We run gait training for people with paralysed legs, and build our own equipment in our orthopaedic workshop.
We need an air-driven exoskeleton for the trunk and both legs, worn on a tether to the bench that we already own.

1. Two a year, each for one named wearer of up to 80 kg. The first has hip, knee and ankle axes 920, 495 and 90 mm above the floor, is 300 mm across the hips and 73 mm across the ankle, and has feet of 264 × 96 mm. The brace must adjust to hip-to-knee lengths of 425 to 465 mm.
2. Limp legs must be walked over a level floor, between bars and under an overhead harness: steps of at least 350 mm, each within 4 s, without the toe dragging.
3. A straight knee must not depend on air alone to stay straight under weight.
4. The wearer must be able to sit on a stool, thighs level, and rise again with help from the arms.
5. It must stand full weight rolling onto the ball of a limp foot; 30 N m sideways at one hip; 800 N into the seat; 300 N forward on the belt; 100 N forward at each side of the chest; and 100 N on the tether.
6. Wearers can't feel their skin. The knee joints must not close on a finger, and nothing hard may press on the ankle bones. Use is indoors, with sweat and wiping.
7. At most 10 kg worn, and 560 mm wide over the rigid parts.
8. The bench gives 6 bar through four closed-centre valves and eight 6 mm tubes, with 8 bar relief on each line. It gives 24 V, 1.5 W through a 12-pole M12 cable, and needs the angle of every driven joint.
9. Aim for 9,000 euros each, without the bench. We have a small machine shop and one fitter, and can't pay for dies or production moulds.

---

**What the limp leg asks**

1. **Three loads size the legs.**
   - Hip: a limp leg with its brace is about 15 kg, centred some 0.35 m below the hip. Held 24° forward, it needs 15 × 9.81 × 0.35 × sin 24° = 21 N m.
   - Knee: shank, foot and brace are about 5.6 kg at 0.25 m. With the shank 69° from vertical they need 13 N m.
   - Ankle: 785 N on the ball of the foot, 95 mm ahead of the axis, gives 75 N m.

**Where four valves do most good**

2. **The valves drive hips and knees; the ankles are passive.** Driven ankles would need two more valves. Two elastic straps on each foot hold the toe up instead, on leather tabs with eight holes at 12 mm pitch. I estimate 5 N m from the pair at 15° of lift.

3. **The drives are catalogue cylinders.** Air muscles only pull, so each joint would need two. The knee also takes 118 mm of stroke; at 25% contraction that is a 470 mm muscle on a 425 mm thigh.

4. **The knee cylinder has 32 mm bore and 125 mm stroke**, on a 97 mm lever. Pulling at 65° it has a 63 mm arm: 415 N × 63 mm × 0.9 = 23 N m against 13. A 25 mm bore would give 14 N m, with nothing left for throttling or stiff joints. The rod has over 3 mm in hand at each end, so the joint's stop acts before the piston bottoms.

5. **The hip cylinder has 25 mm bore and 100 mm stroke**, on a 128 mm lever. Pushing at 24° of flexion it gives 295 N × 103 mm × 0.9 = 27 N m against 21. A 20 mm bore would give 17 and fail. The cylinder pivots at its nose, in a trunnion on the trunk frame. A tail pivot would need a hip plate over 170 mm taller.

**A knee that shuts under weight, but not on a finger**

6. **The knee axis lies 18 mm behind the upright.** Full weight down the upright then holds the knee straight with 785 N × 18 mm = 14 N m. A knee lock would do it too, but would need a release in every step; late in stance the knee needs one all the same.

7. **The joint is a closed rule joint.** The round head of the thigh bar turns between two cheeks and inside a hollow block, at 1 mm. An 8 mm pin in a covered slot stops it at 0 and 90°, about 6° short of the lever's dead centre. A fork milled from solid would be one piece, but the price aim favours a stack: laser-cut bar and lever, with a small milled block between them.

**Walking and sitting at one hip**

8. **The hip drive covers 30° forward and 15° back, and a latch frees the thigh for sitting.** This takes 88 mm of stroke. Driving the hip to 90° would take 165 mm, and a taller cylinder behind the wearer's back. A sprung 6 mm plunger locks the thigh rail to the drive lever at 45 mm radius; at 36 N m it carries 800 N, or 28 MPa in shear. Rubber buffers end the walking swing, and steel pins take over 2° further on.

9. **A pull cable joins the two levers.** It comes taut as one leg swings forward, and draws the standing hip back.

**Sideways strength from one upright**

10. **Each leg has one upright, on the outside**, since an inner one would have to run between the thighs. Below its rail the thigh bar is 18 × 12 mm of 7075: 30 N m sideways gives 30,000/432 = 69 MPa. Its mounting holes all lie within the rail, which has seven holes at 20 mm pitch. Moving the bar one or two holes gives 425, 445 or 465 mm, and the knee cylinder's anchor moves with it.

11. **The hip is a preloaded stack.** Hip plate, lever and rail sit on a 10 mm pin with needle thrust bearings between them. A bare pin would see 30,000/98 = 306 MPa and rock in its bushes. The nut's preload sends the moment through the 24 mm races instead.

12. **The hip plates are welded to a 30 × 20 × 3 mm tube behind the pelvis.** In a step the two drives twist it in opposite senses. At 36 N m it turns about 1° over 352 mm; a flat strip of equal height and weight would turn five times as far.

**Ankle stops in a plastic shoe**

13. **Each foot hangs on two hinges.** A pin in each bar runs in a curved slot of the stirrup, 30 mm from the pivot, and stops the foot at 20° each way. The outer hinge takes up to 95% of 75 N m, so its pin sees 2.4 kN. I estimate 434 MPa at the slot's end, still to be tested. That rules out 6061, which yields at about 276; 7075 yields at about 503.

14. **Flanged 14 mm bushes carry the moment into the polypropylene.** Only a pin head 2 mm high faces the ankle bone, as the screw goes in from outside. The heads stand about 84 mm apart, which leaves 5 mm on each side of the ankle.

**Holding the trunk**

15. **Two cranked tubes carry the chest band**, and one knob releases each. Webbing clamped to the hip plates carries seat and belt loads; the pads carry none.

16. **Tubes end at eight unions on the back plate.** A clip with a rubber insert grips all eight below them, so that no union takes the tether's pull. Knee tubes make wide loops for the swing. A potentiometer on each driven axis feeds a small board behind the pelvis, and reed switches mark the ends of the knee strokes.

**Making two a year**

- Shells: polypropylene, vacuum formed over lasts of the wearer's legs. The calf's sides open forward and the foot's open upward, by 3° or more, to come off the last.
- Bars, knee levers, anchors, stirrups and cheeks: laser cut, with fits reamed in jigs.
- Hip plates, rails, hip levers, knee blocks and sockets: milled.
- Pivot pins, shell bushes and trunnions: turned. The pivot pins are 42CrMo4.
- Harness: cut in the flat with sealed edges, and sewn.
- Aluminium frame parts are anodised against sweat, except the thigh rails, hip caps and shell bushes, which are bare and must be anodised too. The blackened pins need oil.

**Assembly and service**

1. Weld hip plates to the tube, anodise, then fit back plate, unions and sensor box.
2. Press in the hip pins, stops and buffers. Add lever and hip cylinder.
3. Build each leg aside: knee fork, shells, ankles, toe straps, rail and knee cylinder.
4. Slide each leg onto its hip pin and set the nut to a preload well above 30,000/10.5 = 2,857 N, at which the stack would tip on the ends of its needles, at a torque still to be worked out. Then screw on the strut socket and the cheek, which carries the outer end of the trunnion.
5. Set the rod eyes so that the joint stops act first.
6. Fit struts, webbing, pads and straps, then lay the tubes with the joints bent.

A knee cylinder comes off by two bolts from outside, each with a nut behind it.

**Check against the brief**

1. Fit: met. Thigh 425, 445 or 465 mm; between these the knee sits up to 10 mm off, so the bar and the knee cylinder's anchor must be made to the measured thigh. The belt pad leaves 319 mm for the hips. The chest posts leave only about 273 mm, so a broad chest needs struts with less crank.
2. Step: met on paper, 2 × 830 × sin 14° = 402 mm in 3.4 s. Toe clearance is to be tested: the straps' 5 N m faces an estimated 3.8 to 5.3 from the foot's weight and a limp ankle's stiffness, so a stiff ankle needs stronger straps.
3. Straight knee: met while the load runs down the upright. Late in stance it can pass behind the knee, where only air holds the joint: missed there, and to be tested. A sprung lock must hold the straight knee, opened in each step by the air that bends it, and by hand when the air is off; its release under load has to be tried. The model below has none of the changes this list asks for, and must have them before it is released. A wearer whose own knee lies on the upright's line gets 2 × 18 × sin 45° = 25 mm of slip in sitting down. That can rub numb skin sore, so the offset must be cut to the wearer's measured knee, which leaves the lock more to hold.
4. Sitting: met on a stool up to 400 mm wide that ends ahead of the tether clip, as the knee cylinders lie beside the seat. Rising is mostly arm work, as the knee gives only 6 N m at 90°: missed, as the arms were only to help. May the overhead harness do the lifting?
5. Loads: met by calculation for the thigh bar and the shank bar (36 N × 290 mm/95 mm³ = 110 MPa, of 503), the seat webbing (400 N/40 mm² = 10 MPa; polyester bears over 100) and the chest struts (23 N m/275 mm³ = 85 MPa, of 276). The belt's tape joint, the hip stack and its welds are to be tested. So is the ankle: the foot shell sees about 33 MPa under its bushes, near the plastic's yield, so it can't bear 75 N m at every step, as a limp foot may ask: missed there. A metal sole plate and thicker stirrups, still to be sized, must carry that load past the plastic. The tether's tongue, at an estimated 205 MPa, is to be tested too.
6. Skin: met at the ankle, with 5 mm each side. Inside shells and cuffs, at the chest posts and on the pad under the strap buckle, rivet and screw heads stand up to 3.2 mm proud, washers included: missed for numb skin, until a soft lining covers them. The knee's hinge is closed, but behind it the lever closes on the thigh bar as the wearer sits: missed there, until a guard is fitted. The hip levers and buffers still close gaps, so hands must stay clear until a cover on each hip shuts them off.
7. Mass: estimates run from 7.6 to 8.7 kg, to be weighed; the changes may add 10 − 8.7 = 1.3 kg at most. Width: met, 495 of 560 mm, which leaves 32 mm a side for guards and covers. The soft tube loops reach about 730 mm and may brush the bars, so they must be drawn in beside the knee cylinders, clear of the seat and with slack left for sitting.
8. Bench: met for valves, tubes and joint angles. The sensors' estimated 60 mA makes 1.44 of the 1.5 W, so it must be measured on the first board. There is no brake, so a stopped joint rests on trapped, springy air, and the overhead harness must hold the wearer.
9. Price: not costed; parts and hours must be priced before release. No part needs a die or production mould. Catalogue cylinders, flat-cut parts and the stacked knee serve it.

design.py (build123d, millimetres) builds the pieces and their assembly, and ends with product, the parts list, where each made piece names the folder of its shop programs. Its other words: bodies: what moves as one, the first standing still; joins: how the copies of a body hold; joints: a tree, each at 0 in the pose drawn; stops: copies that meet at the end of a range; loops: pins that close a linkage; springs: their two ends; cables: drawn only; order: each copy with the way it comes from, and how far; show: about six seconds of the product at work; slings: cloth or cord fast to two bodies; yearly: how many are made in a year; spec: the ratings, loads, sizes and flows of such a product; drives: what moves each axis; balances: it walks, flies, swims or balances; tolerances: datums, sizes and fits that matter, by piece. Part 1 of 4:

FILE: design.py
"""Pneumatic active gait orthosis: a trunk frame and two legs, with an air cylinder at each hip and each knee.

The wearer faces -y, and +x is the wearer's left. Places across the body are given for the left leg.
"""

import math
from functools import cache
from itertools import accumulate
from types import SimpleNamespace

from build123d import *


def polar(radius, angle):
    return radius * math.cos(math.radians(angle)), radius * math.sin(math.radians(angle))


def tan(angle):
    return math.tan(math.radians(angle))


# Axes; a positive angle swings the limb backward
HIP_Z, KNEE_Z, ANKLE_Z = 920, 495, 90
KNEE_Y = 18  # the knee axis lies behind the uprights as in an offset joint, so that weight holds the knee shut
HIP_FLEXION, HIP_EXTENSION, SITTING, KNEE_FLEXION, ANKLE_SWING = 30, 15, 90, 90, 20
KNEE_WALKING, HIP_WALKING = 65, 24  # the most that a step bends each
STEP, TOE_LIFT = 14, 15  # each hip's angle with both feet down, and the lift of the toe straps
SIDES = (1, -1)

# Fits
PLAY, RUNNING, PRESS, BUSH_PRESS, LEAD = 0.1, 0.03, 0.02, 0.03, 0.4
PITCH = {2.5: 0.45, 3: 0.5, 4: 0.7, 5: 0.8, 6: 1, 8: 1.25, 10: 1.5}
CLEAR = {2.5: 2.9, 3: 3.4, 4: 4.5, 5: 5.5, 6: 6.6}
DOWEL_D, DOWEL_HOLE, DOWEL_SLIP, RIVET_D, RIVET_HOLE = 4, 3.98, 4.02, 4, 4.2
STOP_D, STOP_HOLE, STOP_SLIP, STOP_L, STOP_GAP = 8, 7.98, 8.02, 20, 0.15  # the pins that end the swing of hip, knee and ankle
PEG_D, PEG_HOLE = 6, 5.98  # the pins that carry the hip's buffers
PIN_D, BUSH_D, BUSH_L, FLANGE_D, FLANGE_T = 8, 10, 5.5, 15, 1  # flanged plain bush to ISO 3547
HIP_PIN_D, HIP_SEAT_D, HIP_BUSH_D = 10, 12, 12
THRUST_D, RACE_T, CAGE_T = 24, 1, 2  # needle thrust bearing AXK 1024 between two races AS 1024
THRUST_T = 2 * RACE_T + CAGE_T
END_RACE_T = 2.75  # the outermost race is an LS 1024, which needs no backing
WASHERS = {4: (4.3, 9, 0.8), 5: (5.3, 10, 1), 6: (6.4, 12, 1.6), 10: (10.5, 20, 2)}  # ISO 7089: bore, outside, thickness
THIN_NUT = {10: 5}  # ISO 4035

# Thicknesses, and the inner face of each layer from the middle of the body
PLATE_T, COUPLING_T, RAIL_T, CHEEK_T = 8, 6, 16, 5
BAR_T, SHANK_T, LEVER_T, ANCHOR_T, STIRRUP_T = 12, 6, 5, 4, 3
PLATE_X = 176
COUPLING_X = PLATE_X + PLATE_T + THRUST_T
RAIL_X = COUPLING_X + COUPLING_T + THRUST_T
RAIL_OUT = RAIL_X + RAIL_T
BUSH_GAP, KNEE_GAP = FLANGE_T + PLAY, FLANGE_T + 2 * PLAY
ANCHOR_OUT = RAIL_OUT + ANCHOR_T
LEVER_X = ANCHOR_OUT - WASHERS[10][2] - LEVER_T  # the knee cylinder's two eyes lie in one plane
BAR_X = LEVER_X - KNEE_GAP - BAR_T
SHANK_X = BAR_X - KNEE_GAP - SHANK_T
BLOCK_T = BAR_T + 2 * KNEE_GAP

# Cylinders: the hip's is ISO 6432, and all ports are G1/8
EYE = SimpleNamespace(bore=10, ball=19, width=14, outside=28, ring=10.5, length=43, shank=15, collar=19, pitch=1.25, thread=19)  # ISO 8139
KNEE_RAM = SimpleNamespace(bore=32, rod=12, stroke=125, barrel=33.6, cap=38, piston=21, nose=26, nose_length=23, reach=4)
HIP_RAM = SimpleNamespace(bore=25, rod=10, stroke=100, barrel=26.5, cap=30, piston=25, nose=22, nose_length=22, reach=6)
RAMS = (HIP_RAM, KNEE_RAM)
END_CAP, SPIGOT, ROD_THREAD_L, TAIL, TAIL_PIN = 22, 4, 22, 14, 10
PORT_D, PORT_PITCH, PORT_DEPTH, PORT_FLAT, AIRWAY = 9.7, 0.907, 6, 1.5, 3.5
CORD, SQUEEZED, SEAL_GROOVE, GUIDE_W, ROD_BUSH_L = 2.4, 2, 3.2, 6, 11
BAR_PRESSURE, EFFICIENCY = 6, 0.9
ELBOW_Z, ELBOW_REACH, TUBE_D = 10, 21, 6
REED_Z, REED_W, REED_L, REED_BAND = (48, 142), 8, 24, 0.5  # from the knee cylinder's front face; their tips sense the knee straight and fully bent

# Hip, as (y, z) from its axis
HIP_LEVER, HIP_LEVER_ANGLE = 128, -20
HIP_ROD_PIN = polar(HIP_LEVER, HIP_LEVER_ANGLE)
TRUNNION = (112, 63.5)
TRUNNION_D, TRUNNION_T, NOSE_NUT_T = 32, 12, 7
HARD_COAT = 0.025  # half of the trunnion's hard anodising grows outward, so its journals are turned smaller by one coat
HIP_RAM_X = COUPLING_X + COUPLING_T + WASHERS[10][2] + EYE.width / 2
SOCKET_T = 2 * (HIP_RAM_X - PLATE_X - PLATE_T)
TRUNNION_L = SOCKET_T - 2 * BUSH_GAP
CHEEK_X = PLATE_X + PLATE_T + SOCKET_T
HUB_R, COUPLING_R = 20, 15
LATCH_R, LATCH_ANGLE, LATCH_BOSS_R, LATCH_D, LATCH_THREAD, LATCH_PITCH, LATCH_STROKE = 45, -40, 9, 6, 12, 1.5, 7
LATCH = polar(LATCH_R, LATCH_ANGLE)
TRACK_W = 10  # the curved arm of the coupling plate, on which the released pin rides
LATCH_BUSH_D, LATCH_BUSH_L = 10, 10  # DIN 179
WIRE_SCREW, WIRE_D, WIRE_SLEEVE = polar(62, HIP_LEVER_ANGLE), 1.5, (4.1, 6, 2.5)
WIRE_EYE_HOLE, WIRE_EYE_T, WIRE_EYE_L, WIRE_EYE_ANGLE = 6.6, 2, 16, 95
FINGER_W, FINGER_L, BUFFER_R, BUFFER_D, BUFFER_BORE, BUFFER_L = 12, 54, 50, 20, 5.6, 10
HARD_STOP_R, OVERRUN = 32, 2  # steel pins take over from the buffers so many degrees on, with 2 of the cylinder's stroke left
SIT_STOP_R, LUG_L = 28, 33
SIT_STOP_ANGLE = LATCH_ANGLE - math.degrees(math.asin((LATCH_BOSS_R + STOP_D / 2 + STOP_GAP) / SIT_STOP_R))
SIT_STOP = polar(SIT_STOP_R, SIT_STOP_ANGLE)
LUG_ANGLE = SIT_STOP_ANGLE - SITTING - math.degrees(math.asin((FINGER_W / 2 + STOP_D / 2 + STOP_GAP) / SIT_STOP_R))
BUFFERS, HARD_STOPS = [[polar(radius, 90 + way * (swing + beyond + math.degrees(math.asin((FINGER_W + d) / 2 / radius)))) for way, swing in ((-1, HIP_FLEXION), (1, HIP_EXTENSION))]
                       for radius, d, beyond in ((BUFFER_R, BUFFER_D, 0), (HARD_STOP_R, STOP_D, OVERRUN))]
SLING_Y, SLING_SCREW_Z, SLING_SCREW_PITCH = 5, 57, 20
SLING_SCREWS = [(SLING_Y + way * SLING_SCREW_PITCH / 2, SLING_SCREW_Z) for way in (-1, 1)]
SOCKET_Z, SOCKET_H, SOCKET_ARM = 72, 28, 14
SOCKET_SCREWS = [(-27, SOCKET_Z), (34, SOCKET_Z)]
ADJUSTER_Y = 50
SOCKET_WEB, SOCKET_STEPS, SOCKET_SLEEVE = 14, [(3, 27), (41, 59)], 23  # it is full width only at the screws and the knob
HIP_PIN_HEAD, HIP_KEY = (28, 2.5), (13, 0)  # a dowel in a notch of the head keeps the pin from turning
NOTCH_FLOOR = HIP_KEY[0] - DOWEL_D / 2 - 0.3
HIP_NUT, HIP_PITCH = (18, 7.6), 1  # GUK self-locking bearing nut
HIP_STACK = RAIL_OUT + RACE_T + CAGE_T + END_RACE_T - PLATE_X
HIP_THREAD_L, HIP_RELIEF = 9, (8.5, 1.5)
HIP_JOURNAL = HIP_STACK - HIP_RELIEF[1]
HIP_FLAT_Z = HIP_STACK + HIP_THREAD_L + 0.5
CAP_L, CAP_BORE, CAP_END, CAP_R, CAP_LEAD_HOLE, CAP_SLOT = 27, 36, 4, 3, 6, 4
CAP_SCREWS, CAP_THREAD_L = [polar(14, angle) for angle in (60, 180, 300)], 9

# Hollow-shaft potentiometer on a 6 mm shaft with a flat
POT_D, POT_T, ROTOR_D, STUB_D, STUB_FLAT = 24, 6, 12, 6, 2
POT_SCREWS = [(0, 9), (0, -9)]
HIP_POT_X = RAIL_OUT + CAP_L - CAP_END - POT_T
HIP_PIN_L = HIP_POT_X + POT_T - 1 - PLATE_X

# Thigh, as (y, z) from the hip axis. Bar, anchor and cuff hanger move down the rail together, a hole at a time, for a thigh of 425, 445 or 465
RAIL_W, RAIL_L, BAR_W, HOLE_PITCH, FIRST_HOLE = 26, 195, 18, 20, -60
RAIL_HOLES = [(0, FIRST_HOLE - k * HOLE_PITCH) for k in range(7)]
BAR_HOLES, FIT_D, FIT_HOLE, FIT_L = RAIL_HOLES[:5], 6, 6.05, 8  # two fitted bolts take the turning moment of the knee cylinder
ANCHOR_BOLTS, ANCHOR_SCREW, HANGER_SCREWS = BAR_HOLES[0:3:2], BAR_HOLES[1], BAR_HOLES[3:]
BAR_TOP, GROOVE_TOP, GROOVE_DEPTH = -48, -36, BAR_X + BAR_T - RAIL_X
ANCHOR_TOP, ANCHOR_BOTTOM, ANCHOR_TIP_R = -48, -110, 10
TAIL_PIVOT = (98, -55)
BAR_TIES, BAR_TIE_W, BAR_TIE_T = (565, 590, 615), 3.6, 1  # cable ties hold the lead of the knee's potentiometer, so that the bar has no hole below the rail

# Knee, as (y, z) from its axis. It is a closed rule joint: the round head of the thigh bar turns between two cheeks and in the hollow of a block
KNEE_LEVER, KNEE_LEVER_ANGLE = 97, -18
KNEE_ROD_PIN = polar(KNEE_LEVER, KNEE_LEVER_ANGLE)
KNEE_RAM_X = LEVER_X + LEVER_T + WASHERS[10][2] + EYE.width / 2
SHANK_W, KNEE_HEAD_R, NECK_R, NECK_Z = 20, KNEE_Y + BAR_W / 2, 20, 47
KNEE_CHEEK_R = KNEE_Y + SHANK_W / 2
NECK = (BAR_W / 2 + NECK_R - KNEE_Y, NECK_Z)
KNEE_STOP_R, KNEE_STOP_ANGLE, KNEE_DOWEL_L = 19, -60, 24  # a pin through both cheeks runs in a curved slot of the head, which they cover at every angle
KNEE_STOP = polar(KNEE_STOP_R, KNEE_STOP_ANGLE)
KNEE_SCREWS = [(-KNEE_Y, -32), (-KNEE_Y, -55)]
KNEE_DOWELS = [(-4, -36), (-KNEE_Y, -43)]  # pressed into the shank bar; block and lever slip on
KNEE_PIN_HEAD = (14, 2)
KNEE_FORK = SHANK_T + BLOCK_T + LEVER_T
KNEE_JOURNAL = KNEE_FORK - PLAY
KNEE_PIN_L = KNEE_JOURNAL + POT_T + 1
SET_FLAT, SET_FLAT_W, SET_FLAT_Z, SET_ANGLE = 3.4, 6, PLAY + SHANK_T + BLOCK_T / 2, 65
SET_THREAD_R, SET_ACCESS = 15, 5

# Shells and ankle: x from the seat of the shank bar, z from the floor. The shells are formed for each wearer; these take a foot of 264 x 96 and an ankle 73 across
WALL, CALF_WALL, DRAFT, SEAT_DEPTH = 4, 3.5, 3, 0.7
ANKLE_W = 88
CALF_ROWS = [(80, 88, 64), (122, 88, 62), (164, 88, 62), (206, 90, 66), (248, 97, 72), (290, 105, 77), (332, 109, 80), (374, 111, 80), (416, 112, 79), (458, 113, 78), (500, 114, 78)]  # height, width, back
CALF_FRONT, CALF_SPLIT = -70, -57
CALF_FOOT = [(-38, 270, 200), (-24, 170, 200), (-17, 103, 8), (22, 103, 10), (40, 130, 12), (95, 130, 0)]
CALF_TOP, CALF_BACK_TOP, EAR_TOP, CALF_RAKE = 425, 385, 478, 5  # the back dips under the hollow of the knee, and the inner side rises in an ear beside it
CALF_BROW = {z: (CALF_FOOT[0][0] - (z - CALF_FOOT[0][1]) * tan(CALF_RAKE), z) for z in (CALF_TOP, EAR_TOP)}
CALF_OUTER_TRIM = [(95, CALF_BACK_TOP, 0), (40, CALF_BACK_TOP, 20), (24, CALF_TOP, 16), (*CALF_BROW[CALF_TOP], 28), *CALF_FOOT]
CALF_INNER_TRIM = [(95, CALF_BACK_TOP, 0), (56, CALF_BACK_TOP, 12), (46, EAR_TOP, 30), (*CALF_BROW[EAR_TOP], 34), *CALF_FOOT]
SHANK_RIVETS, ANKLE_RIVETS, STIRRUP_RIVETS = (380, 290, 200), (137, 172), (22, 61)
# Where two rivets carry the moment of the ankle stop, each sits in a flanged bush that spreads its load on the plastic
SHELL_HOLE, SHELL_FLANGE, SHELL_RECESS, SHELL_FLOOR = 14, (17, 1.2), 9, 2
FOOT_BUSH_L, CALF_BUSH_L = 4.15, 3.25
ANKLE_BAR_W, ANKLE_BAR_TOP = 18, 181
ANKLE_STOP_R = 30  # a pin in each bar runs in a curved slot of its stirrup
STIRRUP_X, STIRRUP_TOP, STIRRUP_BEND, STIRRUP_LEAN, STIRRUP_L = SHANK_T + BUSH_GAP + STIRRUP_T / 2, ANKLE_Z + ANKLE_STOP_R + 10, 79, 8, 66
STIRRUP_W, STIRRUP_TIP = 45, 15  # one taper from the head, which leaves metal beyond the ends of the slot
STIRRUP_HOLE, ANKLE_SPIGOT_L, ANKLE_SCREW = 6.5, STIRRUP_T - 2 * PLAY, 4  # the ankle pin's spigot takes the thrust of the stop
ANKLE_PIN_HEAD, ANKLE_SLOT, ANKLE_JOURNAL = (13, 2), (1.2, 1), SHANK_T + BUSH_GAP + 2 * PLAY
HEEL_X = SHANK_T + BUSH_GAP - 1.2 * PLAY - STIRRUP_BEND * tan(STIRRUP_LEAN)  # the free side of a formed sheet needs play under the stirrups
HEEL_Y, ARCH_Y, BALL_Y, TOE_Y, BALL_X, SOLE_R, BALL_RIM, LAST_TOP = 68, -30, -95, -202, 7, 12, 31, 95
FOOT_TRIM = [(85, -15, 0), (85, 77, 0), (-16, 77, 20), (-104, BALL_RIM, 40), (-162, BALL_RIM, 25), (-190, 17, 25), (-220, 17, 0), (-220, -15, 0)]
INSOLE_T = 3

# Toe straps wind half a turn about a line from the shin to the forefoot. Their leather tabs button onto studs on the calf shell
TAB_T, TAB_END, TAB_TAIL, TAB_HOLES, TAB_PITCH, TAB_HOLE = 2, (-44, 232), 12, 8, 12, 5
TAB_STUD, STUD_FOOT, STUD_THREAD_L, TAB_SPACER = (24, 326), 2.5, 7, 7  # the outer stud stands on a spacer, to carry its tab over the shank bar
STUD_SEATS = (-1, -107)
TAB_XS = (STUD_SEATS[0] + TAB_SPACER + STUD_FOOT, STUD_SEATS[1] - STUD_FOOT)
TOE_STRAP_W, TOE_AXIS, TOE_START, TOE_RIVET, TOE_R, TOE_LAP = 30, 26, (-43, 234), (-152, 19), 12, 22
TOE_SHOULDER, TOE_ARCH = (8, 16), (34, 50)  # outer and inner strap: where each leaves the side of the shin, and where it turns down to the rim

# Trunk frame, z from the hip axis. The pelvic band is a tube, as the two hip drives twist it against each other at every step
BAND_AT, BAND_SIZE, BAND_WALL, BAND_R, BAND_LAND = (140, 42), (20, 30), 3, 3, 7
BAND_FRONT, BAND_BACK = BAND_AT[0] - BAND_SIZE[0] / 2, BAND_AT[0] + BAND_SIZE[0] / 2
BAND_Z = (BAND_AT[1] - BAND_SIZE[1] / 2, BAND_AT[1] + BAND_SIZE[1] / 2)
STRUT_D, STRUT_WALL, STRUT_Y, STRUT_TOP_X, STRUT_ANGLE, STRUT_R = 16, 2, -12, 152, 24, 65
KNOB_HOLE, KNOB_STUD = 5.1, 40  # the stud passes through the strut
STRUT_FOOT, STRUT_KNEE, STRUT_TOP = SOCKET_Z - SOCKET_H / 2, 110, 320
STRUT_SHOULDER = STRUT_KNEE + (HIP_RAM_X - STRUT_TOP_X) / tan(STRUT_ANGLE)
STRUT_PATH = [(HIP_RAM_X, STRUT_FOOT, 0), (HIP_RAM_X, STRUT_KNEE, STRUT_R), (STRUT_TOP_X, STRUT_SHOULDER, STRUT_R), (STRUT_TOP_X, STRUT_TOP, 0)]
HEAD_T, HEAD_W, HEAD_R, HEAD_Z, HEAD_SCREWS = 22, 32, 6, (268, 350), (305, 333)
SLEEVE_D, SLEEVE_L = 21.5, 25

# Back plate with the air unions and the sensor box, as (x, z) from the hip axis
BACK_T, SHELF_Z, SHELF_X, SHELF_DEPTH = 3, 4, (-95, -12), 54
BACK_SCREWS = [(x, BAND_AT[1]) for x in (-40, 25, 90)]
UNION_D, UNION_HOLE, UNION_UP, UNION_DOWN = 12, 12.3, 12, 20
UNIONS = [(x, BAND_BACK + y) for y in (22, 42) for x in (-82, -62, -42, -22)]
CLIP_T, TONGUE_ROOT = 1, 80
TETHER_CLIP = SimpleNamespace(screw=(8, -80), d=26, reach=-24, width=13)
TETHER_D, BUNDLE_R, INSERT_R = 21, 7.1, 8.5
CABLE_CLIP = SimpleNamespace(screw=(30, -8), d=7, reach=13, width=13)
BACK_CLIPS = (TETHER_CLIP, CABLE_CLIP)
BOX_AT, BOX_L, BOX_W, BOX_WALL, BOX_ROOM = (54, 102), 124, 46, 2, 8
BOARD_L, BOARD_W, BOARD_T, BOARD_R, STANDOFF_D, STANDOFF_L = 118, 40, 1.6, 2, 4.2, 8
BOARD_HOLES, BOARD_HOLE_D = [(x, y) for x in (-54, 54) for y in (-15, 15)], 3.2
SENSOR_SOCKETS = [(x, y) for y in (-13, 13) for x in (-40, -22, -4, 14)]  # four potentiometers, then four reed switches
TETHER_SOCKET = (40, 0)
M8 = SimpleNamespace(thread=8, base=10, nut=10, plug=10, plug_length=28, lead=0.7, hole=1, pins={pin: polar(1.7, angle) for pin, angle in ((1, 180), (3, 0), (4, 90))})  # IEC 61076-2-104
M12 = SimpleNamespace(thread=12, base=15, nut=15, plug=15, plug_length=42, lead=0.6, hole=0.9, pins=dict(enumerate([polar(3, 40 * k) for k in range(9)] + [polar(1.15, 20 + 120 * k) for k in range(3)], 1)))  # IEC 61076-2-101
SOCKET_L, PLUG_GRIP, PANEL_NUT_T = 20, 7, 2.5

WEB_T, WEB_W, WIDE_WEB, PAD_T, CUFF_T = 1.5, 25, 38, 5, 3
TAPE_L, TAPE_W, TAPE_T = 80, 38, 1  # hook-and-loop tape, each half
RING_WIRE, RING_R, RING_L = 4, 4.5, 15  # welded rings: centre-line radius at the corners, and length between the bars
RING_HOOK = (RING_WIRE + WEB_T) / 2
PAD_FRONT, PAD_Z, PAD_R = 30, (16, 65), 60
SLING_X, SLING_W, SLING_TOP = PLATE_X - PAD_T - PAD_T / 2, 100, 22
CLAMP_X, CLAMP_H, CLAMP_T = PLATE_X - 2 * WEB_T, 24, 3  # a strip clamps the webbing of seat and belt to each hip plate
BELT_X, BELT_Y = SLING_X - PAD_T - WEB_T, -100
BELT_FACE = BELT_Y - PAD_T / 2 - WEB_T
BELT_BACK, BELT_R, BELT_FRONT_Z = 50, 70, (-20, 18)
BELT_SIDE_Z = (SLING_SCREW_Z - WIDE_WEB / 2, SLING_SCREW_Z + WIDE_WEB / 2)
BELT_LAP, CHEST_LAP, OVERLAY = (0, 88), (10, 98), WEB_T + 2 * TAPE_T
BELT_RING_X, BELT_RING_Z = 52, -25
CHEST_X, CHEST_Y, CHEST_Z = STRUT_TOP_X - HEAD_T / 2 - WEB_T / 2, -95, (294, 344)
CHEST_RING_Y = -42
DORSAL_Y = 62
BEHIND_DORSAL = DORSAL_Y + PAD_T + WEB_T / 2
BUCKLE_AT, BUCKLE_L, BUCKLE_BASE, BUCKLE_FLOOR, BUCKLE_BITE = (-17, 207), 24, 4, 1.5, 0.4  # the cam buckle of the shoulder strap, behind the dorsal pad
BUCKLE_Y, BUCKLE_RIVETS = BEHIND_DORSAL + WEB_T / 2, [(-11, -5), (11, -5)]
HOOK_R = (STRUT_D + WEB_T) / 2
DOWN_STRAP_TOP, DOWN_STRAP_ANGLE = (16, 178), 20
CUFF_L, CUFF_W, CUFF_H, CUFF_DROOP, CUFF_LAP = 192, 118, 105, 22, (-130, -46)
CUFF_AT, HANGER_W = (RAIL_OUT + WEB_T / 2, HIP_Z + HANGER_SCREWS[-1][1] - 14), 30
CUFF_Z = -8 - CUFF_H / 2
CUFF_RIVETS = [(y, CUFF_Z + z) for y in (-8, 8) for z in (22, -22)]
CLIP_X, CLIP_GRIP, CLIP_L = 108, 10, 34
TIE_BORE, TIE_L = 9, 16
LEAD_D, REED_LEAD_D = 3, 2.5
SPLICE_D, SPLICE_L = 7, 16


def horseshoe(x, y_ends, y_middle, radius):
    return [(x, y_ends, 0), (x, y_middle, radius), (-x, y_middle, radius), (-x, y_ends, 0)]


def strip(path, t, plane=Plane.XY, lay=0):
    """The middle surface of a band: its path in a plane, its thickness, and how far it lies to the left of the path."""
    return SimpleNamespace(path=path, t=t, plane=plane, lay=lay)


BACK_PAD = strip(horseshoe(PLATE_X - PAD_T / 2, PAD_FRONT, BAND_FRONT - PAD_T / 2, PAD_R), PAD_T)
SHELF_R = 3.5 * BACK_T
BACK_PLATE = strip([(BAND_BACK + BACK_T / 2, SHELF_Z + SHELF_R + 5, 0), (BAND_BACK + BACK_T / 2, SHELF_Z, SHELF_R), (BAND_BACK + SHELF_DEPTH, SHELF_Z, 0)], BACK_T, Plane.YZ)
SLING_BOTTOM = [(SLING_X, -18, 40), (95, -68, 70), (-95, -68, 70), (-SLING_X, -18, 40)]
SEAT_SLING = strip([(SLING_X, SLING_TOP, 0), *SLING_BOTTOM, (-SLING_X, SLING_TOP, 0)], PAD_T, Plane.XZ)
SLING_RISE = [(PLATE_X + PAD_T / 2, BELT_SIDE_Z[1], 0), (PLATE_X + PAD_T / 2, SLING_TOP + 11, 8), (SLING_X, SLING_TOP + 1, 2)]
SEAT_WEBBING = strip([*SLING_RISE, *SLING_BOTTOM, *[(-x, z, r) for x, z, r in reversed(SLING_RISE)]], WEB_T, Plane.XZ, -(PAD_T + WEB_T) / 2)
BELT_PAD = strip(horseshoe(BELT_X, BELT_BACK, BELT_Y, BELT_R), PAD_T)
BELT_WEB_X, BELT_WEB_Y, BELT_END = CLAMP_X + WEB_T / 2, BELT_FACE + WEB_T / 2, PAD_FRONT - 1
BELT_WEB_R = BELT_R + BELT_WEB_X - BELT_X
BELT_WEBBING = strip([(BELT_LAP[1], BELT_WEB_Y, 0), (-BELT_WEB_X, BELT_WEB_Y, BELT_WEB_R), (-BELT_WEB_X, BELT_END, 0)], WEB_T)
BELT_STRAP = strip([(BELT_WEB_X, BELT_END, 0), (BELT_WEB_X, BELT_WEB_Y - OVERLAY, BELT_WEB_R), (BELT_LAP[0], BELT_WEB_Y - OVERLAY, 0)], WEB_T)
RING_X, RING_FRONT, RING_BACK = STRUT_TOP_X, CHEST_RING_Y - RING_L + RING_HOOK, CHEST_RING_Y - RING_HOOK
CHEST_BAND = strip([(CHEST_LAP[0], CHEST_Y - OVERLAY, 0), (RING_X + RING_HOOK, CHEST_Y - OVERLAY, 34), (RING_X + RING_HOOK, RING_FRONT, RING_HOOK), (RING_X - RING_HOOK, RING_FRONT, RING_HOOK), (RING_X - RING_HOOK, CHEST_Y, 30), (-CHEST_X, CHEST_Y, 50), (-CHEST_X, 4, 0)], WEB_T)
LOOP_X = HEAD_T / 2 + WEB_T / 2
RING_LOOP = strip([(-LOOP_X, 2, 0), (-LOOP_X, -27, 6), (-RING_HOOK, -36, 4), (-RING_HOOK, RING_BACK, RING_HOOK), (RING_HOOK, RING_BACK, RING_HOOK), (RING_HOOK, -36, 4), (LOOP_X, -27, 6), (LOOP_X, 2, 0)], WEB_T)
FOLDED = RING_HOOK - WEB_T - 0.1
BELT_TAB = strip([(RING_HOOK, 42, 0), (RING_HOOK, -RING_HOOK, RING_HOOK), (-RING_HOOK, -RING_HOOK, RING_HOOK), (-RING_HOOK, 3, 3), (FOLDED, 9, 3), (FOLDED, 24, 0)], WEB_T, Plane.YZ)
# The shoulder strap is one straight length, folded from plane to plane: each is (a point, the bearing and the rise of its face, the radius of the fold onto it)
SHOULDER_STRAP = SimpleNamespace(length=1300, width=WIDE_WEB, t=WEB_T, start=Plane(((PAD_T + WEB_T) / 2 - BELT_X, 8, 50), x_dir=(0, *polar(1, 145)), z_dir=(-1, 0, 0)), planes=[
    ((-159, -57, 105), -87, -20, 12), ((0, CHEST_Y - OVERLAY - 1.5 * WEB_T, 0), -90, 0, 30),  # from the right of the belt up to the chest band
    ((30, -101, 378), 80, 21, 4.5), ((0, -30, 228), 219, 74, 40), ((0, BUCKLE_Y + BUCKLE_BASE + WEB_T / 2, 0), 90, 0, 12),  # loose over the band, and through the buckle
    ((-15, 73, 138), 242, 27, 10), ((0, BAND_BACK + 7, 0), 90, 0, 10)])  # its spare end hangs behind the pelvic band
BACK_STRAP = strip([(-STRUT_TOP_X + HOOK_R, 10, 0), (-STRUT_TOP_X + HOOK_R, STRUT_Y - HOOK_R, HOOK_R), (-STRUT_TOP_X - HOOK_R, STRUT_Y - HOOK_R, HOOK_R), (-STRUT_TOP_X - HOOK_R, BEHIND_DORSAL, 25),
                    (72, BEHIND_DORSAL, 40), (180, 150, 22), (180, STRUT_Y - HOOK_R, HOOK_R), (148, STRUT_Y - HOOK_R, HOOK_R), (148, 10, 0)], WEB_T)
BEFORE_BACK_PAD = BAND_FRONT - PAD_T - WEB_T / 2
DOWN_STRAP = strip([(BEHIND_DORSAL, 0, 0), (BEHIND_DORSAL, -30, 20), (BEFORE_BACK_PAD, -108, 20), (BEFORE_BACK_PAD, -170, 0)], WEB_T, Plane.YZ)
CUFF_UNDER = CUFF_T + 2 * TAPE_T - CUFF_W / 2
CUFF_R = (CUFF_W / 2 - CUFF_UNDER) / 2
CUFF = strip([(CUFF_LAP[0], -CUFF_W / 2, 0), (0, -CUFF_W / 2, 42), (0, 20, 10), (-70, CUFF_W / 2, 60), (-CUFF_L, CUFF_W / 2, CUFF_R), (-CUFF_L, CUFF_UNDER, CUFF_R), (CUFF_LAP[1], CUFF_UNDER, 0)], CUFF_T, lay=(CUFF_T + WEB_T) / 2)
DROOP = Rot(0, -CUFF_DROOP, 0)
HANGER = strip([(0, 42, 0), (0, 0, 8), (*polar(92, CUFF_DROOP - 90), 0)], WEB_T, Plane.XZ)
STIRRUP = strip([(0, STIRRUP_TOP - STIRRUP_BEND, 0), (0, 0, 5.5 * STIRRUP_T), (*polar(STIRRUP_L, -90 - STIRRUP_LEAN), 0)], STIRRUP_T, Plane.XZ)


def toe_band(inner, side):
    """The inner or outer toe strap of a leg, from under its leather tab to the far rim of the forefoot."""
    flare = BALL_RIM * tan(DRAFT) + WEB_T / 2
    top, toe = (TAB_XS[1] + WEB_T / 2, BALL_X + flare) if inner else (TAB_XS[0] - WEB_T / 2, -ANKLE_W - BALL_X - flare)
    path = [(side * top, -40, 0), (side * top, TOE_SHOULDER[inner], TOE_R), (side * toe, TOE_ARCH[inner], TOE_R), (side * toe, -20, 0)]
    return strip(path, WEB_T, Plane((0, *TOE_START), x_dir=(1, 0, 0), z_dir=(0, *polar(1, -90 - TOE_AXIS))))


# ---------------------------------------------------------------- outlines, bands and cutters

BASE = (Align.CENTER, Align.CENTER, Align.MIN)
TOP = (Align.CENTER, Align.CENTER, Align.MAX)


def legs(path, lay=0, closed=False):
    """A path with rounded corners as its straights and bends: (start, heading, length, turn in degrees)."""
    points = [Vector(x, y) for x, y, _ in path]
    radii = [r for _, _, r in path]
    if closed:
        way = (points[0] - points[-1]).normalized()
        start = points[-1] + way * radii[-1] * tan(way.get_angle(points[-1] - points[-2]) / 2)
        points, radii = [start, *points, start + way * 1e-7], [0, *radii, 0]
    found, here = [], points[0]
    for k in range(1, len(points)):
        way = (points[k] - points[k - 1]).normalized()
        onward = (points[k + 1] - points[k]).normalized() if k + 1 < len(points) else way
        turn = math.degrees(math.atan2(way.cross(onward).Z, way.dot(onward)))
        back, left = radii[k] * tan(abs(turn) / 2), Vector(-way.Y, way.X) * lay
        run = (points[k] - here).dot(way) - back
        if run > 1e-6:
            found.append((here + left, way, run, 0))
        if back:
            arc = radii[k] * math.radians(abs(turn)) - lay * math.radians(turn)
            if run <= 1e-6 and found and found[-1][3]:
                found[-1] = (*found[-1][:2], found[-1][2] + arc, found[-1][3] + turn)
            else:
                found.append((points[k] - way * back + left, way, arc, turn))
        here = points[k] + onward * back
    return found


def along(leg, share):
    """The point and the heading at a share of a straight or bend."""
    start, way, length, turn = leg
    if not turn:
        return start + way * length * share, way
    inward = Vector(-way.Y, way.X) * length / math.radians(turn)
    return start + inward - inward.rotate(Axis.Z, turn * share), way.rotate(Axis.Z, turn * share)


def curve(path, closed=False):
    """A path with rounded corners as a wire."""
    with BuildLine() as line:
        for leg in legs(path, closed=closed):
            if leg[3]:
                ThreePointArc(*[along(leg, share)[0] for share in (0, 0.5, 1)])
            else:
                Line(leg[0], along(leg, 1)[0])
    return line.wire()


def outline(corners):
    """A flat outline through (x, y, corner radius)."""
    face = Face(curve(corners, closed=True))
    return face if face.normal_at().Z > 0 else -face


def rim(*circles):
    """A flat outline stretched anticlockwise round circles (x, y, radius); a negative radius is a hollow corner."""
    runs = []
    for (x0, y0, r0), (x1, y1, r1) in zip(circles, circles[1:] + circles[:1]):
        span = Vector(x1 - x0, y1 - y0)
        way = span.normalized().rotate(Axis.Z, math.degrees(math.asin((r0 - r1) / span.length)))
        out = Vector(way.Y, -way.X)
        runs.append((Vector(x0, y0) + out * r0, Vector(x1, y1) + out * r1, way))
    with BuildSketch() as sketch:
        with BuildLine():
            for (start, end, way), (following, _, _) in zip(runs, runs[1:] + runs[:1]):
                Line(start, end)
                TangentArc(end, following, tangent=way)
        make_face()
    return sketch.sketch


def drape(band, edges, ease=False):
    """A band of even thickness. edges: its two rims (low, high) at numbered ends of its straights and bends; -1 is the last."""
    parts = legs(band.path, band.lay)
    marks = [0, *accumulate(leg[2] for leg in parts)]
    knots = sorted((marks[k], rims) for k, rims in edges.items())

    def rims_at(s):
        for (s0, first), (s1, second) in zip(knots, knots[1:]):
            if s <= s1:
                share = max(s - s0, 0) / (s1 - s0)
                share = share * share * (3 - 2 * share) if ease else share
                return [a + (b - a) * share for a, b in zip(first, second)]
        return knots[-1][1]

    def section(leg, s, share):
        (point, way), (low, high) = along(leg, share), rims_at(s + leg[2] * share)
        half = Vector(-way.Y, way.X) * band.t / 2
        corners = [point - half + Vector(0, 0, low), point + half + Vector(0, 0, low), point + half + Vector(0, 0, high), point - half + Vector(0, 0, high)]
        return Face(Wire.make_polygon([band.plane.from_local_coords(corner) for corner in corners]))

    with BuildPart() as part:
        for leg, s in zip(parts, marks):
            start, way, length, turn = leg
            if not turn:
                loft([section(leg, s, 0), section(leg, s, 1)], ruled=True)
            elif math.dist(rims_at(s), rims_at(s + length)) < 1e-6:
                centre = band.plane.from_local_coords(start + Vector(-way.Y, way.X) * length / math.radians(turn))
                revolve(section(leg, s, 0), Axis(centre, band.plane.z_dir * math.copysign(1, turn)), abs(turn))
            else:
                loft([section(leg, s, k / 8) for k in range(9)])
    return part.part


def folds(strap):
    """The folds of a straight strap, and the frame of its far end. A frame has x along the strap and z out of its face; a fold's angle is positive toward z."""
    frame, run, found = strap.start, 0, []
    for point, bearing, rise, radius in strap.planes:
        level, up = polar(1, rise)
        face = Vector(*polar(level, bearing), up)
        crease, angle = frame.z_dir.cross(face).normalized(), frame.z_dir.get_angle(face)
        toward = crease.cross(frame.x_dir).dot(frame.z_dir)  # the cosine of the crease's skew, and the side to which the strap turns
        straight = (Vector(point) - frame.origin).dot(face) / frame.x_dir.dot(face) - radius * tan(angle / 2) / abs(toward)
        arc, inward = radius * math.radians(angle) / abs(toward), frame.z_dir * math.copysign(radius, toward)
        centre, axis = frame.origin + frame.x_dir * straight + inward, Axis((0, 0, 0), crease)
        frames = [Plane(centre - inward.rotate(axis, angle * share) + crease * crease.dot(frame.x_dir) * arc * share, x_dir=frame.x_dir.rotate(axis, angle * share), z_dir=frame.z_dir.rotate(axis, angle * share))
                  for share in (k / 8 for k in range(9))]
        found.append(SimpleNamespace(frames=frames, skew=crease.dot(frame.x_dir) / crease.dot(frame.y_dir), angle=math.copysign(angle, toward), radius=radius, middle=run + straight + arc / 2))
        frame, run = frames[-1], run + straight + arc
    return found, frame.shift_origin(frame.origin + frame.x_dir * (strap.length - run))


def folded(strap):
    """A straight strap as it is laid."""

    def across(frame, skew=0):
        """The corners of its section, the underside's two first."""
        return [frame.from_local_coords((skew * side * strap.width / 2, side * strap.width / 2, face * strap.t / 2)) for side, face in ((-1, -1), (1, -1), (1, 1), (-1, 1))]

    bends, end = folds(strap)
    rows = [[across(strap.start)], *[[across(frame, bend.skew) for frame in bend.frames] for bend in bends], [across(end)]]
    with BuildPart() as part:
        for before, row in zip(rows, rows[1:]):
            first, last = before[-1], row[0]
            extrude(Face(Wire.make_polygon([first[0], first[1], last[1], last[0]])), strap.t, dir=first[3] - first[0])
            if len(row) > 1:
                loft([Face(Wire.make_polygon(corners)) for corners in row])
    return part.part


def turned(*profile):
    """A round body about Z, through (diameter, z)."""
    with BuildPart() as part:
        with BuildSketch(Plane.XZ):
            Polygon(*[(d / 2, z) for d, z in profile], align=None)
        revolve(axis=Axis.Z)
    return part.part


def ring(bore, outside, length, z=0):
    return turned((bore, z), (outside, z), (outside, z + length), (bore, z + length))


def bore(d, depth):
    """The room of a fitting hole from z = 0 up, with a lead-in at each mouth."""
    return turned((0, 0), (d + 2 * LEAD, 0), (d, LEAD), (d, depth - LEAD), (d + 2 * LEAD, depth), (0, depth))


def blind_thread(d, depth):
    """The room of a blind tapped hole from z = 0 down, with the drill's run-out and point."""
    core, floor = d - PITCH[d], depth + 3 * PITCH[d]
    return turned((0, 0), (d, 0), (d, -depth), (core, -depth), (core, -floor), (0, -floor - core / 2 / tan(59)))


def corners_at(sketch, radius):
    """The corners of a sketch that lie on a circle about its origin."""
    return [v for v in sketch.vertices() if abs(Vector(v).length - radius) < 1e-3 and abs(v.Y) > 1e-3]


def handed(part, side, about=Plane.YZ):
    return part if side > 0 else mirror(part, about)


# ---------------------------------------------------------------- shells and ankle


@cache
def calf_last(inset, front):
    """The form of the calf, inset from the outside of its shell; its sides open forward by the draft."""
    with BuildPart() as part:
        for z, width, back in CALF_ROWS:
            half = width / 2 + SEAT_DEPTH
            radius = (half - back * tan(DRAFT)) / tan(45 - DRAFT / 2)
            x, y = polar(radius - inset, DRAFT)
            y += back - radius
            mouth = x + (y - front) * tan(DRAFT)
            with BuildSketch(Plane.XY.offset(z).shift_origin((-width / 2, 0, z))):
                with BuildLine():
                    ThreePointArc((x, y), (0, back - inset), (-x, y))
                    Polyline((-x, y), (-mouth, front), (mouth, front), (x, y))
                make_face()
        loft()
    return part.part


def shank_seat():
    return outline([(y * (SHANK_W / 2 + 0.3), z, 0) for y, z in ((1, 90), (1, 440), (-1, 440), (-1, 90))])


def ankle_seat():
    radius = ANKLE_BAR_W / 2 + 0.3
    return rim((0, ANKLE_Z, radius), (0, ANKLE_BAR_TOP - ANKLE_BAR_W / 2, radius))


def stud_seat():
    return Pos(*TAB_STUD) * Face(Wire.make_circle(6))


@cache
def calf_shell():
    with BuildPart() as part:
        add(calf_last(0, CALF_FRONT))
        add(calf_last(CALF_WALL, CALF_FRONT - 10), mode=Mode.SUBTRACT)
        extrude(Plane.YZ * outline(CALF_INNER_TRIM), 130, both=True, mode=Mode.INTERSECT)
        ear = outline([(95, EAR_TOP + 5, 0), (-95, EAR_TOP + 5, 0), (-95, CALF_TOP - 40, 0), (CALF_BROW[CALF_TOP][0] + 40 * tan(CALF_RAKE), CALF_TOP - 40, 0), *CALF_OUTER_TRIM[3::-1]])
        extrude(Plane.YZ.offset(CALF_SPLIT) * ear, 70, mode=Mode.SUBTRACT)
        extrude(Plane.YZ * shank_seat(), 5, mode=Mode.SUBTRACT)
        extrude(Plane.YZ.offset(-ANKLE_W) * ankle_seat(), -5, mode=Mode.SUBTRACT)
        for x, way in zip(STUD_SEATS, (1, -1)):
            extrude(Plane.YZ.offset(x) * stud_seat(), 5 * way, mode=Mode.SUBTRACT)
        for x, heights, d in ((0, SHANK_RIVETS, RIVET_HOLE), (-ANKLE_W, ANKLE_RIVETS, SHELL_HOLE)):
            with Locations(*[Plane((x, 0, z), z_dir=(1, 0, 0)) for z in heights]):
                Hole(d / 2, 8)
        with Locations(*[Plane((x, *TAB_STUD), z_dir=(1, 0, 0)) for x in STUD_SEATS]):
            Hole(CLEAR[3] / 2, 8)
    return part.part


def make_calf_shell_left():
    return calf_shell()


def make_calf_shell_right():
    return mirror(calf_shell(), Plane.YZ)


def sole(z, inset):
    """The outline of the foot at a height, inset from the outside of its shell. It opens upward by the draft, and beside the heel by the lean of the stirrups."""
    flare = z * tan(DRAFT) - inset
    heel, ball = HEEL_X + z * tan(STIRRUP_LEAN) - inset * math.hypot(1, tan(STIRRUP_LEAN)), BALL_X + flare
    half = lambda toe_r: [(heel, HEEL_Y + flare, heel + ANKLE_W / 2 - 4), (heel, ARCH_Y, 120), (ball, BALL_Y, 120), (ball, TOE_Y - flare, toe_r + flare)]
    return outline(half(50) + [(-ANKLE_W - x, y, r) for x, y, r in reversed(half(44))])


@cache
def foot_last(inset, top):
    """The form of the foot, inset from the outside of its shell."""
    with BuildPart() as part:
        loft([Pos(0, 0, z) * sole(z, inset) for z in (inset, top)], ruled=True)
        fillet(part.faces().sort_by(Axis.Z)[0].edges(), SOLE_R - inset)
    return part.part


def stirrup_rivets():
    """Where the rivets enter a stirrup's outer face, in its own frame."""
    down, out = Vector(*polar(1, -90 - STIRRUP_LEAN)), Vector(*polar(1, -STIRRUP_LEAN))
    spots = [down * (STIRRUP_BEND - z) + out * STIRRUP_T / 2 for z in STIRRUP_RIVETS]
    return [Plane((spot.X, 0, spot.Y), x_dir=(0, 1, 0), z_dir=(out.X, 0, out.Y)).location for spot in spots]


STIRRUP_PLACES = [Pos(STIRRUP_X, 0, STIRRUP_BEND), Pos(-ANKLE_W - STIRRUP_X, 0, STIRRUP_BEND) * Rot(0, 0, 180)]


@cache
def foot_shell():
    with BuildPart() as part:
        add(foot_last(0, LAST_TOP - 5))
        add(foot_last(WALL, LAST_TOP), mode=Mode.SUBTRACT)
        extrude(Plane.YZ * outline(FOOT_TRIM), 130, both=True, mode=Mode.INTERSECT)
        with Locations(*[place * rivet for place in STIRRUP_PLACES for rivet in stirrup_rivets()]):
            Hole(SHELL_HOLE / 2, 9)
        with Locations(Plane((0, *TOE_RIVET), z_dir=(1, 0, 0))):
            Hole(RIVET_HOLE / 2, 120)
    return part.part


def make_foot_shell_left():
    return foot_shell()


def make_foot_shell_right():
    return mirror(foot_shell(), Plane.YZ)


def shell_bush(length):
    """z = 0 is the end that the rivet draws against the metal; its flange, inside the shell, sinks the rivet's head."""
    (flange, thick), d = SHELL_FLANGE, SHELL_HOLE - PLAY / 2
    top = length + thick
    return turned((RIVET_HOLE, 0), (d - 0.6, 0), (d, 0.3), (d, length), (flange, length), (flange, top - 0.7), (flange - 1.4, top), (SHELL_RECESS, top), (SHELL_RECESS, SHELL_FLOOR), (RIVET_HOLE, SHELL_FLOOR))


def make_foot_bush():
    return shell_bush(FOOT_BUSH_L)


def make_calf_bush():
    return shell_bush(CALF_BUSH_L)


def make_insole():
    with BuildPart() as part:
        extrude(sole(0, SOLE_R - 2), INSOLE_T)
    return part.part


def make_stirrup():
    """Lies outside its bar. The ends of its slot meet the bar's pin, and end the swing of the ankle."""
    axis = Plane.YZ.shift_origin((0, 0, ANKLE_Z - STIRRUP_BEND))
    with BuildPart() as part:
        add(drape(STIRRUP, {0: (-STIRRUP_W / 2, STIRRUP_W / 2), -1: (-STIRRUP_TIP / 2, STIRRUP_TIP / 2)}))
        for way, radius in ((1, 10), (-1, 6)):
            fillet([edge for edge in part.edges() if abs(edge.length - STIRRUP_T) < 1e-3 and way * edge.center().Z > 20], radius)
        with BuildSketch(axis):
            SlotArc(Edge.make_circle(ANKLE_STOP_R, start_angle=90 - ANKLE_SWING, end_angle=90 + ANKLE_SWING), STOP_D + 2 * STOP_GAP)
            Circle(STIRRUP_HOLE / 2)
        extrude(amount=STIRRUP_T, both=True, mode=Mode.SUBTRACT)
        with Locations(*stirrup_rivets()):
            Hole(RIVET_HOLE / 2, 6)
    return part.part


def make_ankle_bar():
    with BuildPart() as part:
        extrude(rim((0, 0, ANKLE_BAR_W / 2), (0, ANKLE_BAR_TOP - ANKLE_Z - ANKLE_BAR_W / 2, ANKLE_BAR_W / 2)), SHANK_T)
        add(bore(BUSH_D, SHANK_T), mode=Mode.SUBTRACT)
        with Locations((0, ANKLE_STOP_R)):
            Hole(STOP_HOLE / 2)
        with Locations(*[(0, z - ANKLE_Z) for z in ANKLE_RIVETS]):
            Hole(RIVET_HOLE / 2)
    return part.part


def ankle_pin_blank():
    (head, high), d, spigot, tip = ANKLE_PIN_HEAD, PIN_D - RUNNING, STIRRUP_HOLE - RUNNING, -ANKLE_JOURNAL - ANKLE_SPIGOT_L
    return turned((0, high), (head - 1.6, high), (head, high - 0.8), (head, 0), (d, 0), (d, 0.1 - ANKLE_JOURNAL), (d - 0.2, -ANKLE_JOURNAL), (spigot, -ANKLE_JOURNAL), (spigot, tip + 0.3), (spigot - 0.6, tip), (0, tip))


def make_ankle_pin():
    """A screw from outside draws the stirrup over its spigot onto its shoulder, so that only a low, smooth head faces the ankle bone"""
    head, high = ANKLE_PIN_HEAD
    with BuildPart() as part:
        add(ankle_pin_blank())
        Hole(ANKLE_SCREW / 2)
        with Locations((0, 0, high)):
            Box(2 * head, *ANKLE_SLOT, align=TOP, mode=Mode.SUBTRACT)
    return part.part


def make_leather_tab():
    """Its row of holes sets the pull of the elastic toe strap."""
    length = math.dist(TAB_END, TAB_STUD)
    with BuildPart() as part:
        extrude(rim((TAB_TAIL - 8, 0, 8), (5 - length, TOE_STRAP_W / 2 - 4, 5), (5 - length, 4 - TOE_STRAP_W / 2, 5)), TAB_T)
        with Locations(*[(-k * TAB_PITCH, 0) for k in range(TAB_HOLES)]):
            Hole(TAB_HOLE / 2)
    return part.part


def toe_strap(inner, side):
    band = toe_band(inner, side)
    length, first, last = sum(leg[2] for leg in legs(band.path)), band.path[0], band.path[-1]
    rivet = band.plane.to_local_coords(Vector(last[0], *TOE_RIVET))
    slope = rivet.Z / (length - (rivet.Y - last[1]) + first[1])
    half, start = TOE_STRAP_W / 2 * math.hypot(1, slope), first[1] * slope
    leaving, landing = [(band.plane.y_dir * way + band.plane.z_dir * slope).normalized() for way in (1, -1)]
    with BuildPart() as part:
        add(drape(band, {0: (start - half, start + half), -1: (start + slope * length - half, start + slope * length + half)}))
        split(bisect_by=Plane(band.plane.origin - leaving * TOE_LAP, z_dir=leaving))
        split(bisect_by=Plane(Vector(0, *TOE_RIVET) + landing * 11, z_dir=-landing))
        with Locations(Plane((last[0], *TOE_RIVET), z_dir=(1, 0, 0))):
            Hole(RIVET_HOLE / 2, 3)
    return part.part


def make_outer_toe_strap_left():
    return toe_strap(False, 1)


def make_outer_toe_strap_right():
    return toe_strap(False, -1)


def make_inner_toe_strap_left():
    return toe_strap(True, 1)


def make_inner_toe_strap_right():
    return toe_strap(True, -1)


# ---------------------------------------------------------------- knee

SHANK_ANKLE = (-KNEE_Y, ANKLE_Z - KNEE_Z)
SHANK_STOPS = [KNEE_STOP, (-KNEE_Y, SHANK_ANKLE[1] + ANKLE_STOP_R)]
SHANK_HOLES = [(-KNEE_Y, z - KNEE_Z) for z in SHANK_RIVETS]


def make_shank_bar():
    """Its round head is the inner cheek of the knee."""
    with BuildPart() as part:
        extrude(rim((0, 0, KNEE_CHEEK_R), (*SHANK_ANKLE, SHANK_W / 2), (SHANK_W / 2 + NECK_R - KNEE_Y, -62, -NECK_R)), SHANK_T)
        with Locations((0, 0), SHANK_ANKLE):
            add(bore(BUSH_D, SHANK_T), mode=Mode.SUBTRACT)
        for d, spots in ((DOWEL_HOLE, KNEE_DOWELS), (CLEAR[4], KNEE_SCREWS), (STOP_HOLE, SHANK_STOPS), (RIVET_HOLE, SHANK_HOLES)):
            with Locations(*spots):
                Hole(d / 2)
    return part.part

def make_knee_block():
    """Spaces the lever from the shank bar. Its hollow follows the round head of the thigh bar at 1 mm, so that no gap opens for a finger at any angle."""
    with BuildPart() as part:
        with BuildSketch() as sketch:
            add(outline([(-39, 0, 5), (-39, -20, 12), (-24, -37, 12), (-24, -61, 5), (-12, -61, 5), (-10, -45, 8), (2, -40, 5), (2, 0, 0)]))
            Circle(KNEE_CHEEK_R, mode=Mode.SUBTRACT)
            fillet([corner for corner in sketch.vertices() if abs(Vector(corner).length - KNEE_CHEEK_R) < 1e-3], 1)
        extrude(amount=BLOCK_T)
        with Locations(*KNEE_SCREWS):
            Hole(CLEAR[4] / 2)
        with Locations(*KNEE_DOWELS):
            add(bore(DOWEL_SLIP, BLOCK_T), mode=Mode.SUBTRACT)
    return part.part


def make_knee_lever():
    """The outer cheek of the knee; its upper corners stay on the head of the thigh bar."""
    with BuildPart() as part:
        extrude(rim((12, 2, 14), (13 - KNEE_CHEEK_R, 3, 13), (-KNEE_Y, -54, SHANK_W / 2), (*KNEE_ROD_PIN, 13)), LEVER_T)
        for d, spots in ((BUSH_D, [(0, 0)]), (DOWEL_SLIP, KNEE_DOWELS), (STOP_SLIP, [KNEE_STOP])):
            with Locations(*spots):
                add(bore(d, LEVER_T), mode=Mode.SUBTRACT)
        for d, spots in ((EYE.bore + PLAY, [KNEE_ROD_PIN]), (4, KNEE_SCREWS), (2.5, POT_SCREWS)):
            with Locations(*spots):
                Hole(d / 2)
    return part.part


def make_knee_pin():
    """Held in the thigh bar by a set screw on its flat; its end turns the potentiometer."""
    (head, high), d, stub = KNEE_PIN_HEAD, PIN_D - RUNNING, STUB_D - RUNNING
    with BuildPart() as part:
        add(turned((0, -high), (head - 1.2, -high), (head, 0.6 - high), (head, 0), (d, 0), (d, KNEE_JOURNAL - LEAD), (d - 2 * LEAD, KNEE_JOURNAL), (stub, KNEE_JOURNAL), (stub, KNEE_PIN_L - LEAD), (stub - 2 * LEAD, KNEE_PIN_L), (0, KNEE_PIN_L)))
        with Locations((SET_FLAT, 0, SET_FLAT_Z)):
            Box(PIN_D, PIN_D, SET_FLAT_W, align=(Align.MIN, Align.CENTER, Align.CENTER), mode=Mode.SUBTRACT)
        with Locations((STUB_FLAT, 0, KNEE_JOURNAL)):
            Box(PIN_D, PIN_D, 10, align=(Align.MIN, Align.CENTER, Align.MIN), mode=Mode.SUBTRACT)
    return part.part


THIGH_BAR_HOLES = [(-KNEE_Y, HIP_Z - KNEE_Z + z) for _, z in BAR_HOLES]


def knee_slot():
    """Its ends stop the knee at straight, and short of the lever's dead centre."""
    with BuildSketch() as sketch:
        SlotArc(Edge.make_circle(KNEE_STOP_R, start_angle=KNEE_STOP_ANGLE, end_angle=KNEE_STOP_ANGLE + KNEE_FLEXION), STOP_D + 2 * STOP_GAP)
    return sketch.face()


def make_thigh_bar():
    """The leg's one upright, thick enough to carry it sideways. Its holes, for the rail, the cylinder's anchor and the cuff's hanger, all lie within the rail."""
    with BuildPart() as part:
        extrude(rim((0, 0, KNEE_HEAD_R), (*NECK, -NECK_R), (-KNEE_Y, HIP_Z - KNEE_Z + BAR_TOP - BAR_W / 2, BAR_W / 2)), BAR_T)
        extrude(knee_slot(), BAR_T, dir=(0, 0, 1), mode=Mode.SUBTRACT)
        add(bore(PIN_D, BAR_T), mode=Mode.SUBTRACT)
        with Locations(*THIGH_BAR_HOLES):
            Hole(5 / 2)
        with Locations(Plane((0, 0, BAR_T / 2), z_dir=polar(1, SET_ANGLE))):
            add(turned((0, 0), (4, 0), (4, SET_THREAD_R - 0.3), (SET_ACCESS, SET_THREAD_R), (SET_ACCESS, KNEE_HEAD_R + 1), (0, KNEE_HEAD_R + 1)), mode=Mode.SUBTRACT)
    return part.part


def make_cylinder_anchor():
    """Lies on the rail, and is bolted through it to the top three holes of the thigh bar."""
    with BuildPart() as part:
        extrude(rim((3 - RAIL_W / 2, ANCHOR_TOP - 3, 3), (3 - RAIL_W / 2, ANCHOR_BOTTOM + 3, 3), (RAIL_W / 2 - 4, ANCHOR_BOTTOM + 10, 10), (72, TAIL_PIVOT[1] - ANCHOR_TIP_R - 25, -25), (*TAIL_PIVOT, ANCHOR_TIP_R)), ANCHOR_T)
        with Locations(*ANCHOR_BOLTS):
            Hole(FIT_HOLE / 2)
        with Locations(ANCHOR_SCREW):
            Hole(CLEAR[5] / 2)
        with Locations(TAIL_PIVOT):
            Hole((8 + PLAY) / 2)
    return part.part


# ---------------------------------------------------------------- hip


def bar_groove():
    radius = (BAR_W + PLAY) / 2
    return rim((0, GROOVE_TOP - radius, radius), (0, -RAIL_L - radius, radius))


def rail_outline():
    neck = math.sqrt((HUB_R + 20) ** 2 - (RAIL_W / 2 + 20) ** 2) + 1
    return rim((0, 0, HUB_R), (-RAIL_W / 2 - 20, -neck, -20), (2 - RAIL_W / 2, 2 - RAIL_L, 2), (RAIL_W / 2 - 2, 2 - RAIL_L, 2), (RAIL_W / 2 + 7, LATCH[1] - 18, -7), (*LATCH, 11))


@cache
def thigh_rail():
    with BuildPart() as part:
        extrude(rail_outline(), RAIL_T)
        extrude(bar_groove(), GROOVE_DEPTH, mode=Mode.SUBTRACT)
        add(bore(HIP_BUSH_D, RAIL_T), mode=Mode.SUBTRACT)
        with Locations(LATCH):
            Hole(LATCH_THREAD / 2)
        with Locations(SIT_STOP):
            Hole(STOP_HOLE / 2)
        with Locations(*RAIL_HOLES):
            Hole(FIT_HOLE / 2)
        with Locations(*[(*spot, RAIL_T) for spot in CAP_SCREWS]):
            add(blind_thread(3, CAP_THREAD_L), mode=Mode.SUBTRACT)
    return part.part


def make_thigh_rail_left():
    return thigh_rail()


def make_thigh_rail_right():
    return mirror(thigh_rail(), Plane.XY.offset(RAIL_T / 2))


def lever_window():
    return rim((*polar(76, HIP_LEVER_ANGLE - 3), 7), (*polar(HIP_LEVER - 20, HIP_LEVER_ANGLE - 0.5), 5))


def make_coupling_plate():
    """The hip's lever. The latch locks the thigh to it, and its finger ends the step on two buffers. Unlatched, the rail's pin swings from the lever to the lug,
    and the latch rides on the curved arm, to drop in by itself as the wearer stands up."""
    with BuildPart() as part:
        with BuildSketch() as sketch:
            add(rim((0, 0, LATCH_BOSS_R), (*LATCH, LATCH_BOSS_R), (*HIP_ROD_PIN, 11)))
            add(rim((0, 0, FINGER_W / 2), (FINGER_W / 2 - 3, FINGER_L - 3, 3), (3 - FINGER_W / 2, FINGER_L - 3, 3)))
            add(rim((0, 0, FINGER_W / 2), (*polar(LUG_L - FINGER_W / 2, LUG_ANGLE), FINGER_W / 2)))
            Circle(COUPLING_R)
            SlotArc(Edge.make_circle(LATCH_R, start_angle=LATCH_ANGLE - SITTING, end_angle=LATCH_ANGLE), TRACK_W)
            roots = [corner for way in (-1, 1) for corner in corners_at(sketch, LATCH_R + way * TRACK_W / 2) if corner.X > 0 > corner.Y]
            fillet(corners_at(sketch, COUPLING_R) + roots, 4.5)
        extrude(amount=COUPLING_T)
        extrude(lever_window(), COUPLING_T, mode=Mode.SUBTRACT)
        add(bore(HIP_BUSH_D, COUPLING_T), mode=Mode.SUBTRACT)
        with Locations(LATCH):
            add(bore(LATCH_BUSH_D, COUPLING_T), mode=Mode.SUBTRACT)
        with Locations(HIP_ROD_PIN):
            Hole((EYE.bore + PLAY) / 2)
        with Locations(WIRE_SCREW):
            Hole(4 / 2)
    return part.part


def band_section(grown=0):
    """The outside of the pelvic band, as (y, z) from the hip axis."""
    (y, z), (deep, high) = BAND_AT, BAND_SIZE
    return outline([(y + a * (deep / 2 + grown), z + b * (high / 2 + grown), max(BAND_R + grown, 0)) for a, b in ((1, -1), (1, 1), (-1, 1), (-1, -1))])


def make_hip_plate():
    """The pelvic band passes through its tail, and is TIG welded to its inner face."""
    tail = [(BAND_BACK, z, BAND_LAND) for z in BAND_Z]
    with BuildPart() as part:
        extrude(rim((0, 0, HUB_R), (52, -3, -26), *tail, (138, 85, -20), (*TRUNNION, 12), (87, 92, -25), (69, 92, -25), (SOCKET_SCREWS[1][0], SOCKET_Z, 11), (*SOCKET_SCREWS[0], 10), (*BUFFERS[1], 11)), PLATE_T)
        extrude(band_section(2 * PLAY), PLATE_T, mode=Mode.SUBTRACT)
        for d, spots in ((HIP_SEAT_D, [(0, 0)]), (BUSH_D, [TRUNNION]), (PEG_HOLE, BUFFERS), (STOP_HOLE, HARD_STOPS), (DOWEL_HOLE, [HIP_KEY])):
            with Locations(*spots):
                add(bore(d, PLATE_T), mode=Mode.SUBTRACT)
        with Locations(*SLING_SCREWS):
            Hole(5 / 2)
        with Locations(*SOCKET_SCREWS):
            Hole(6 / 2)
    return part.part
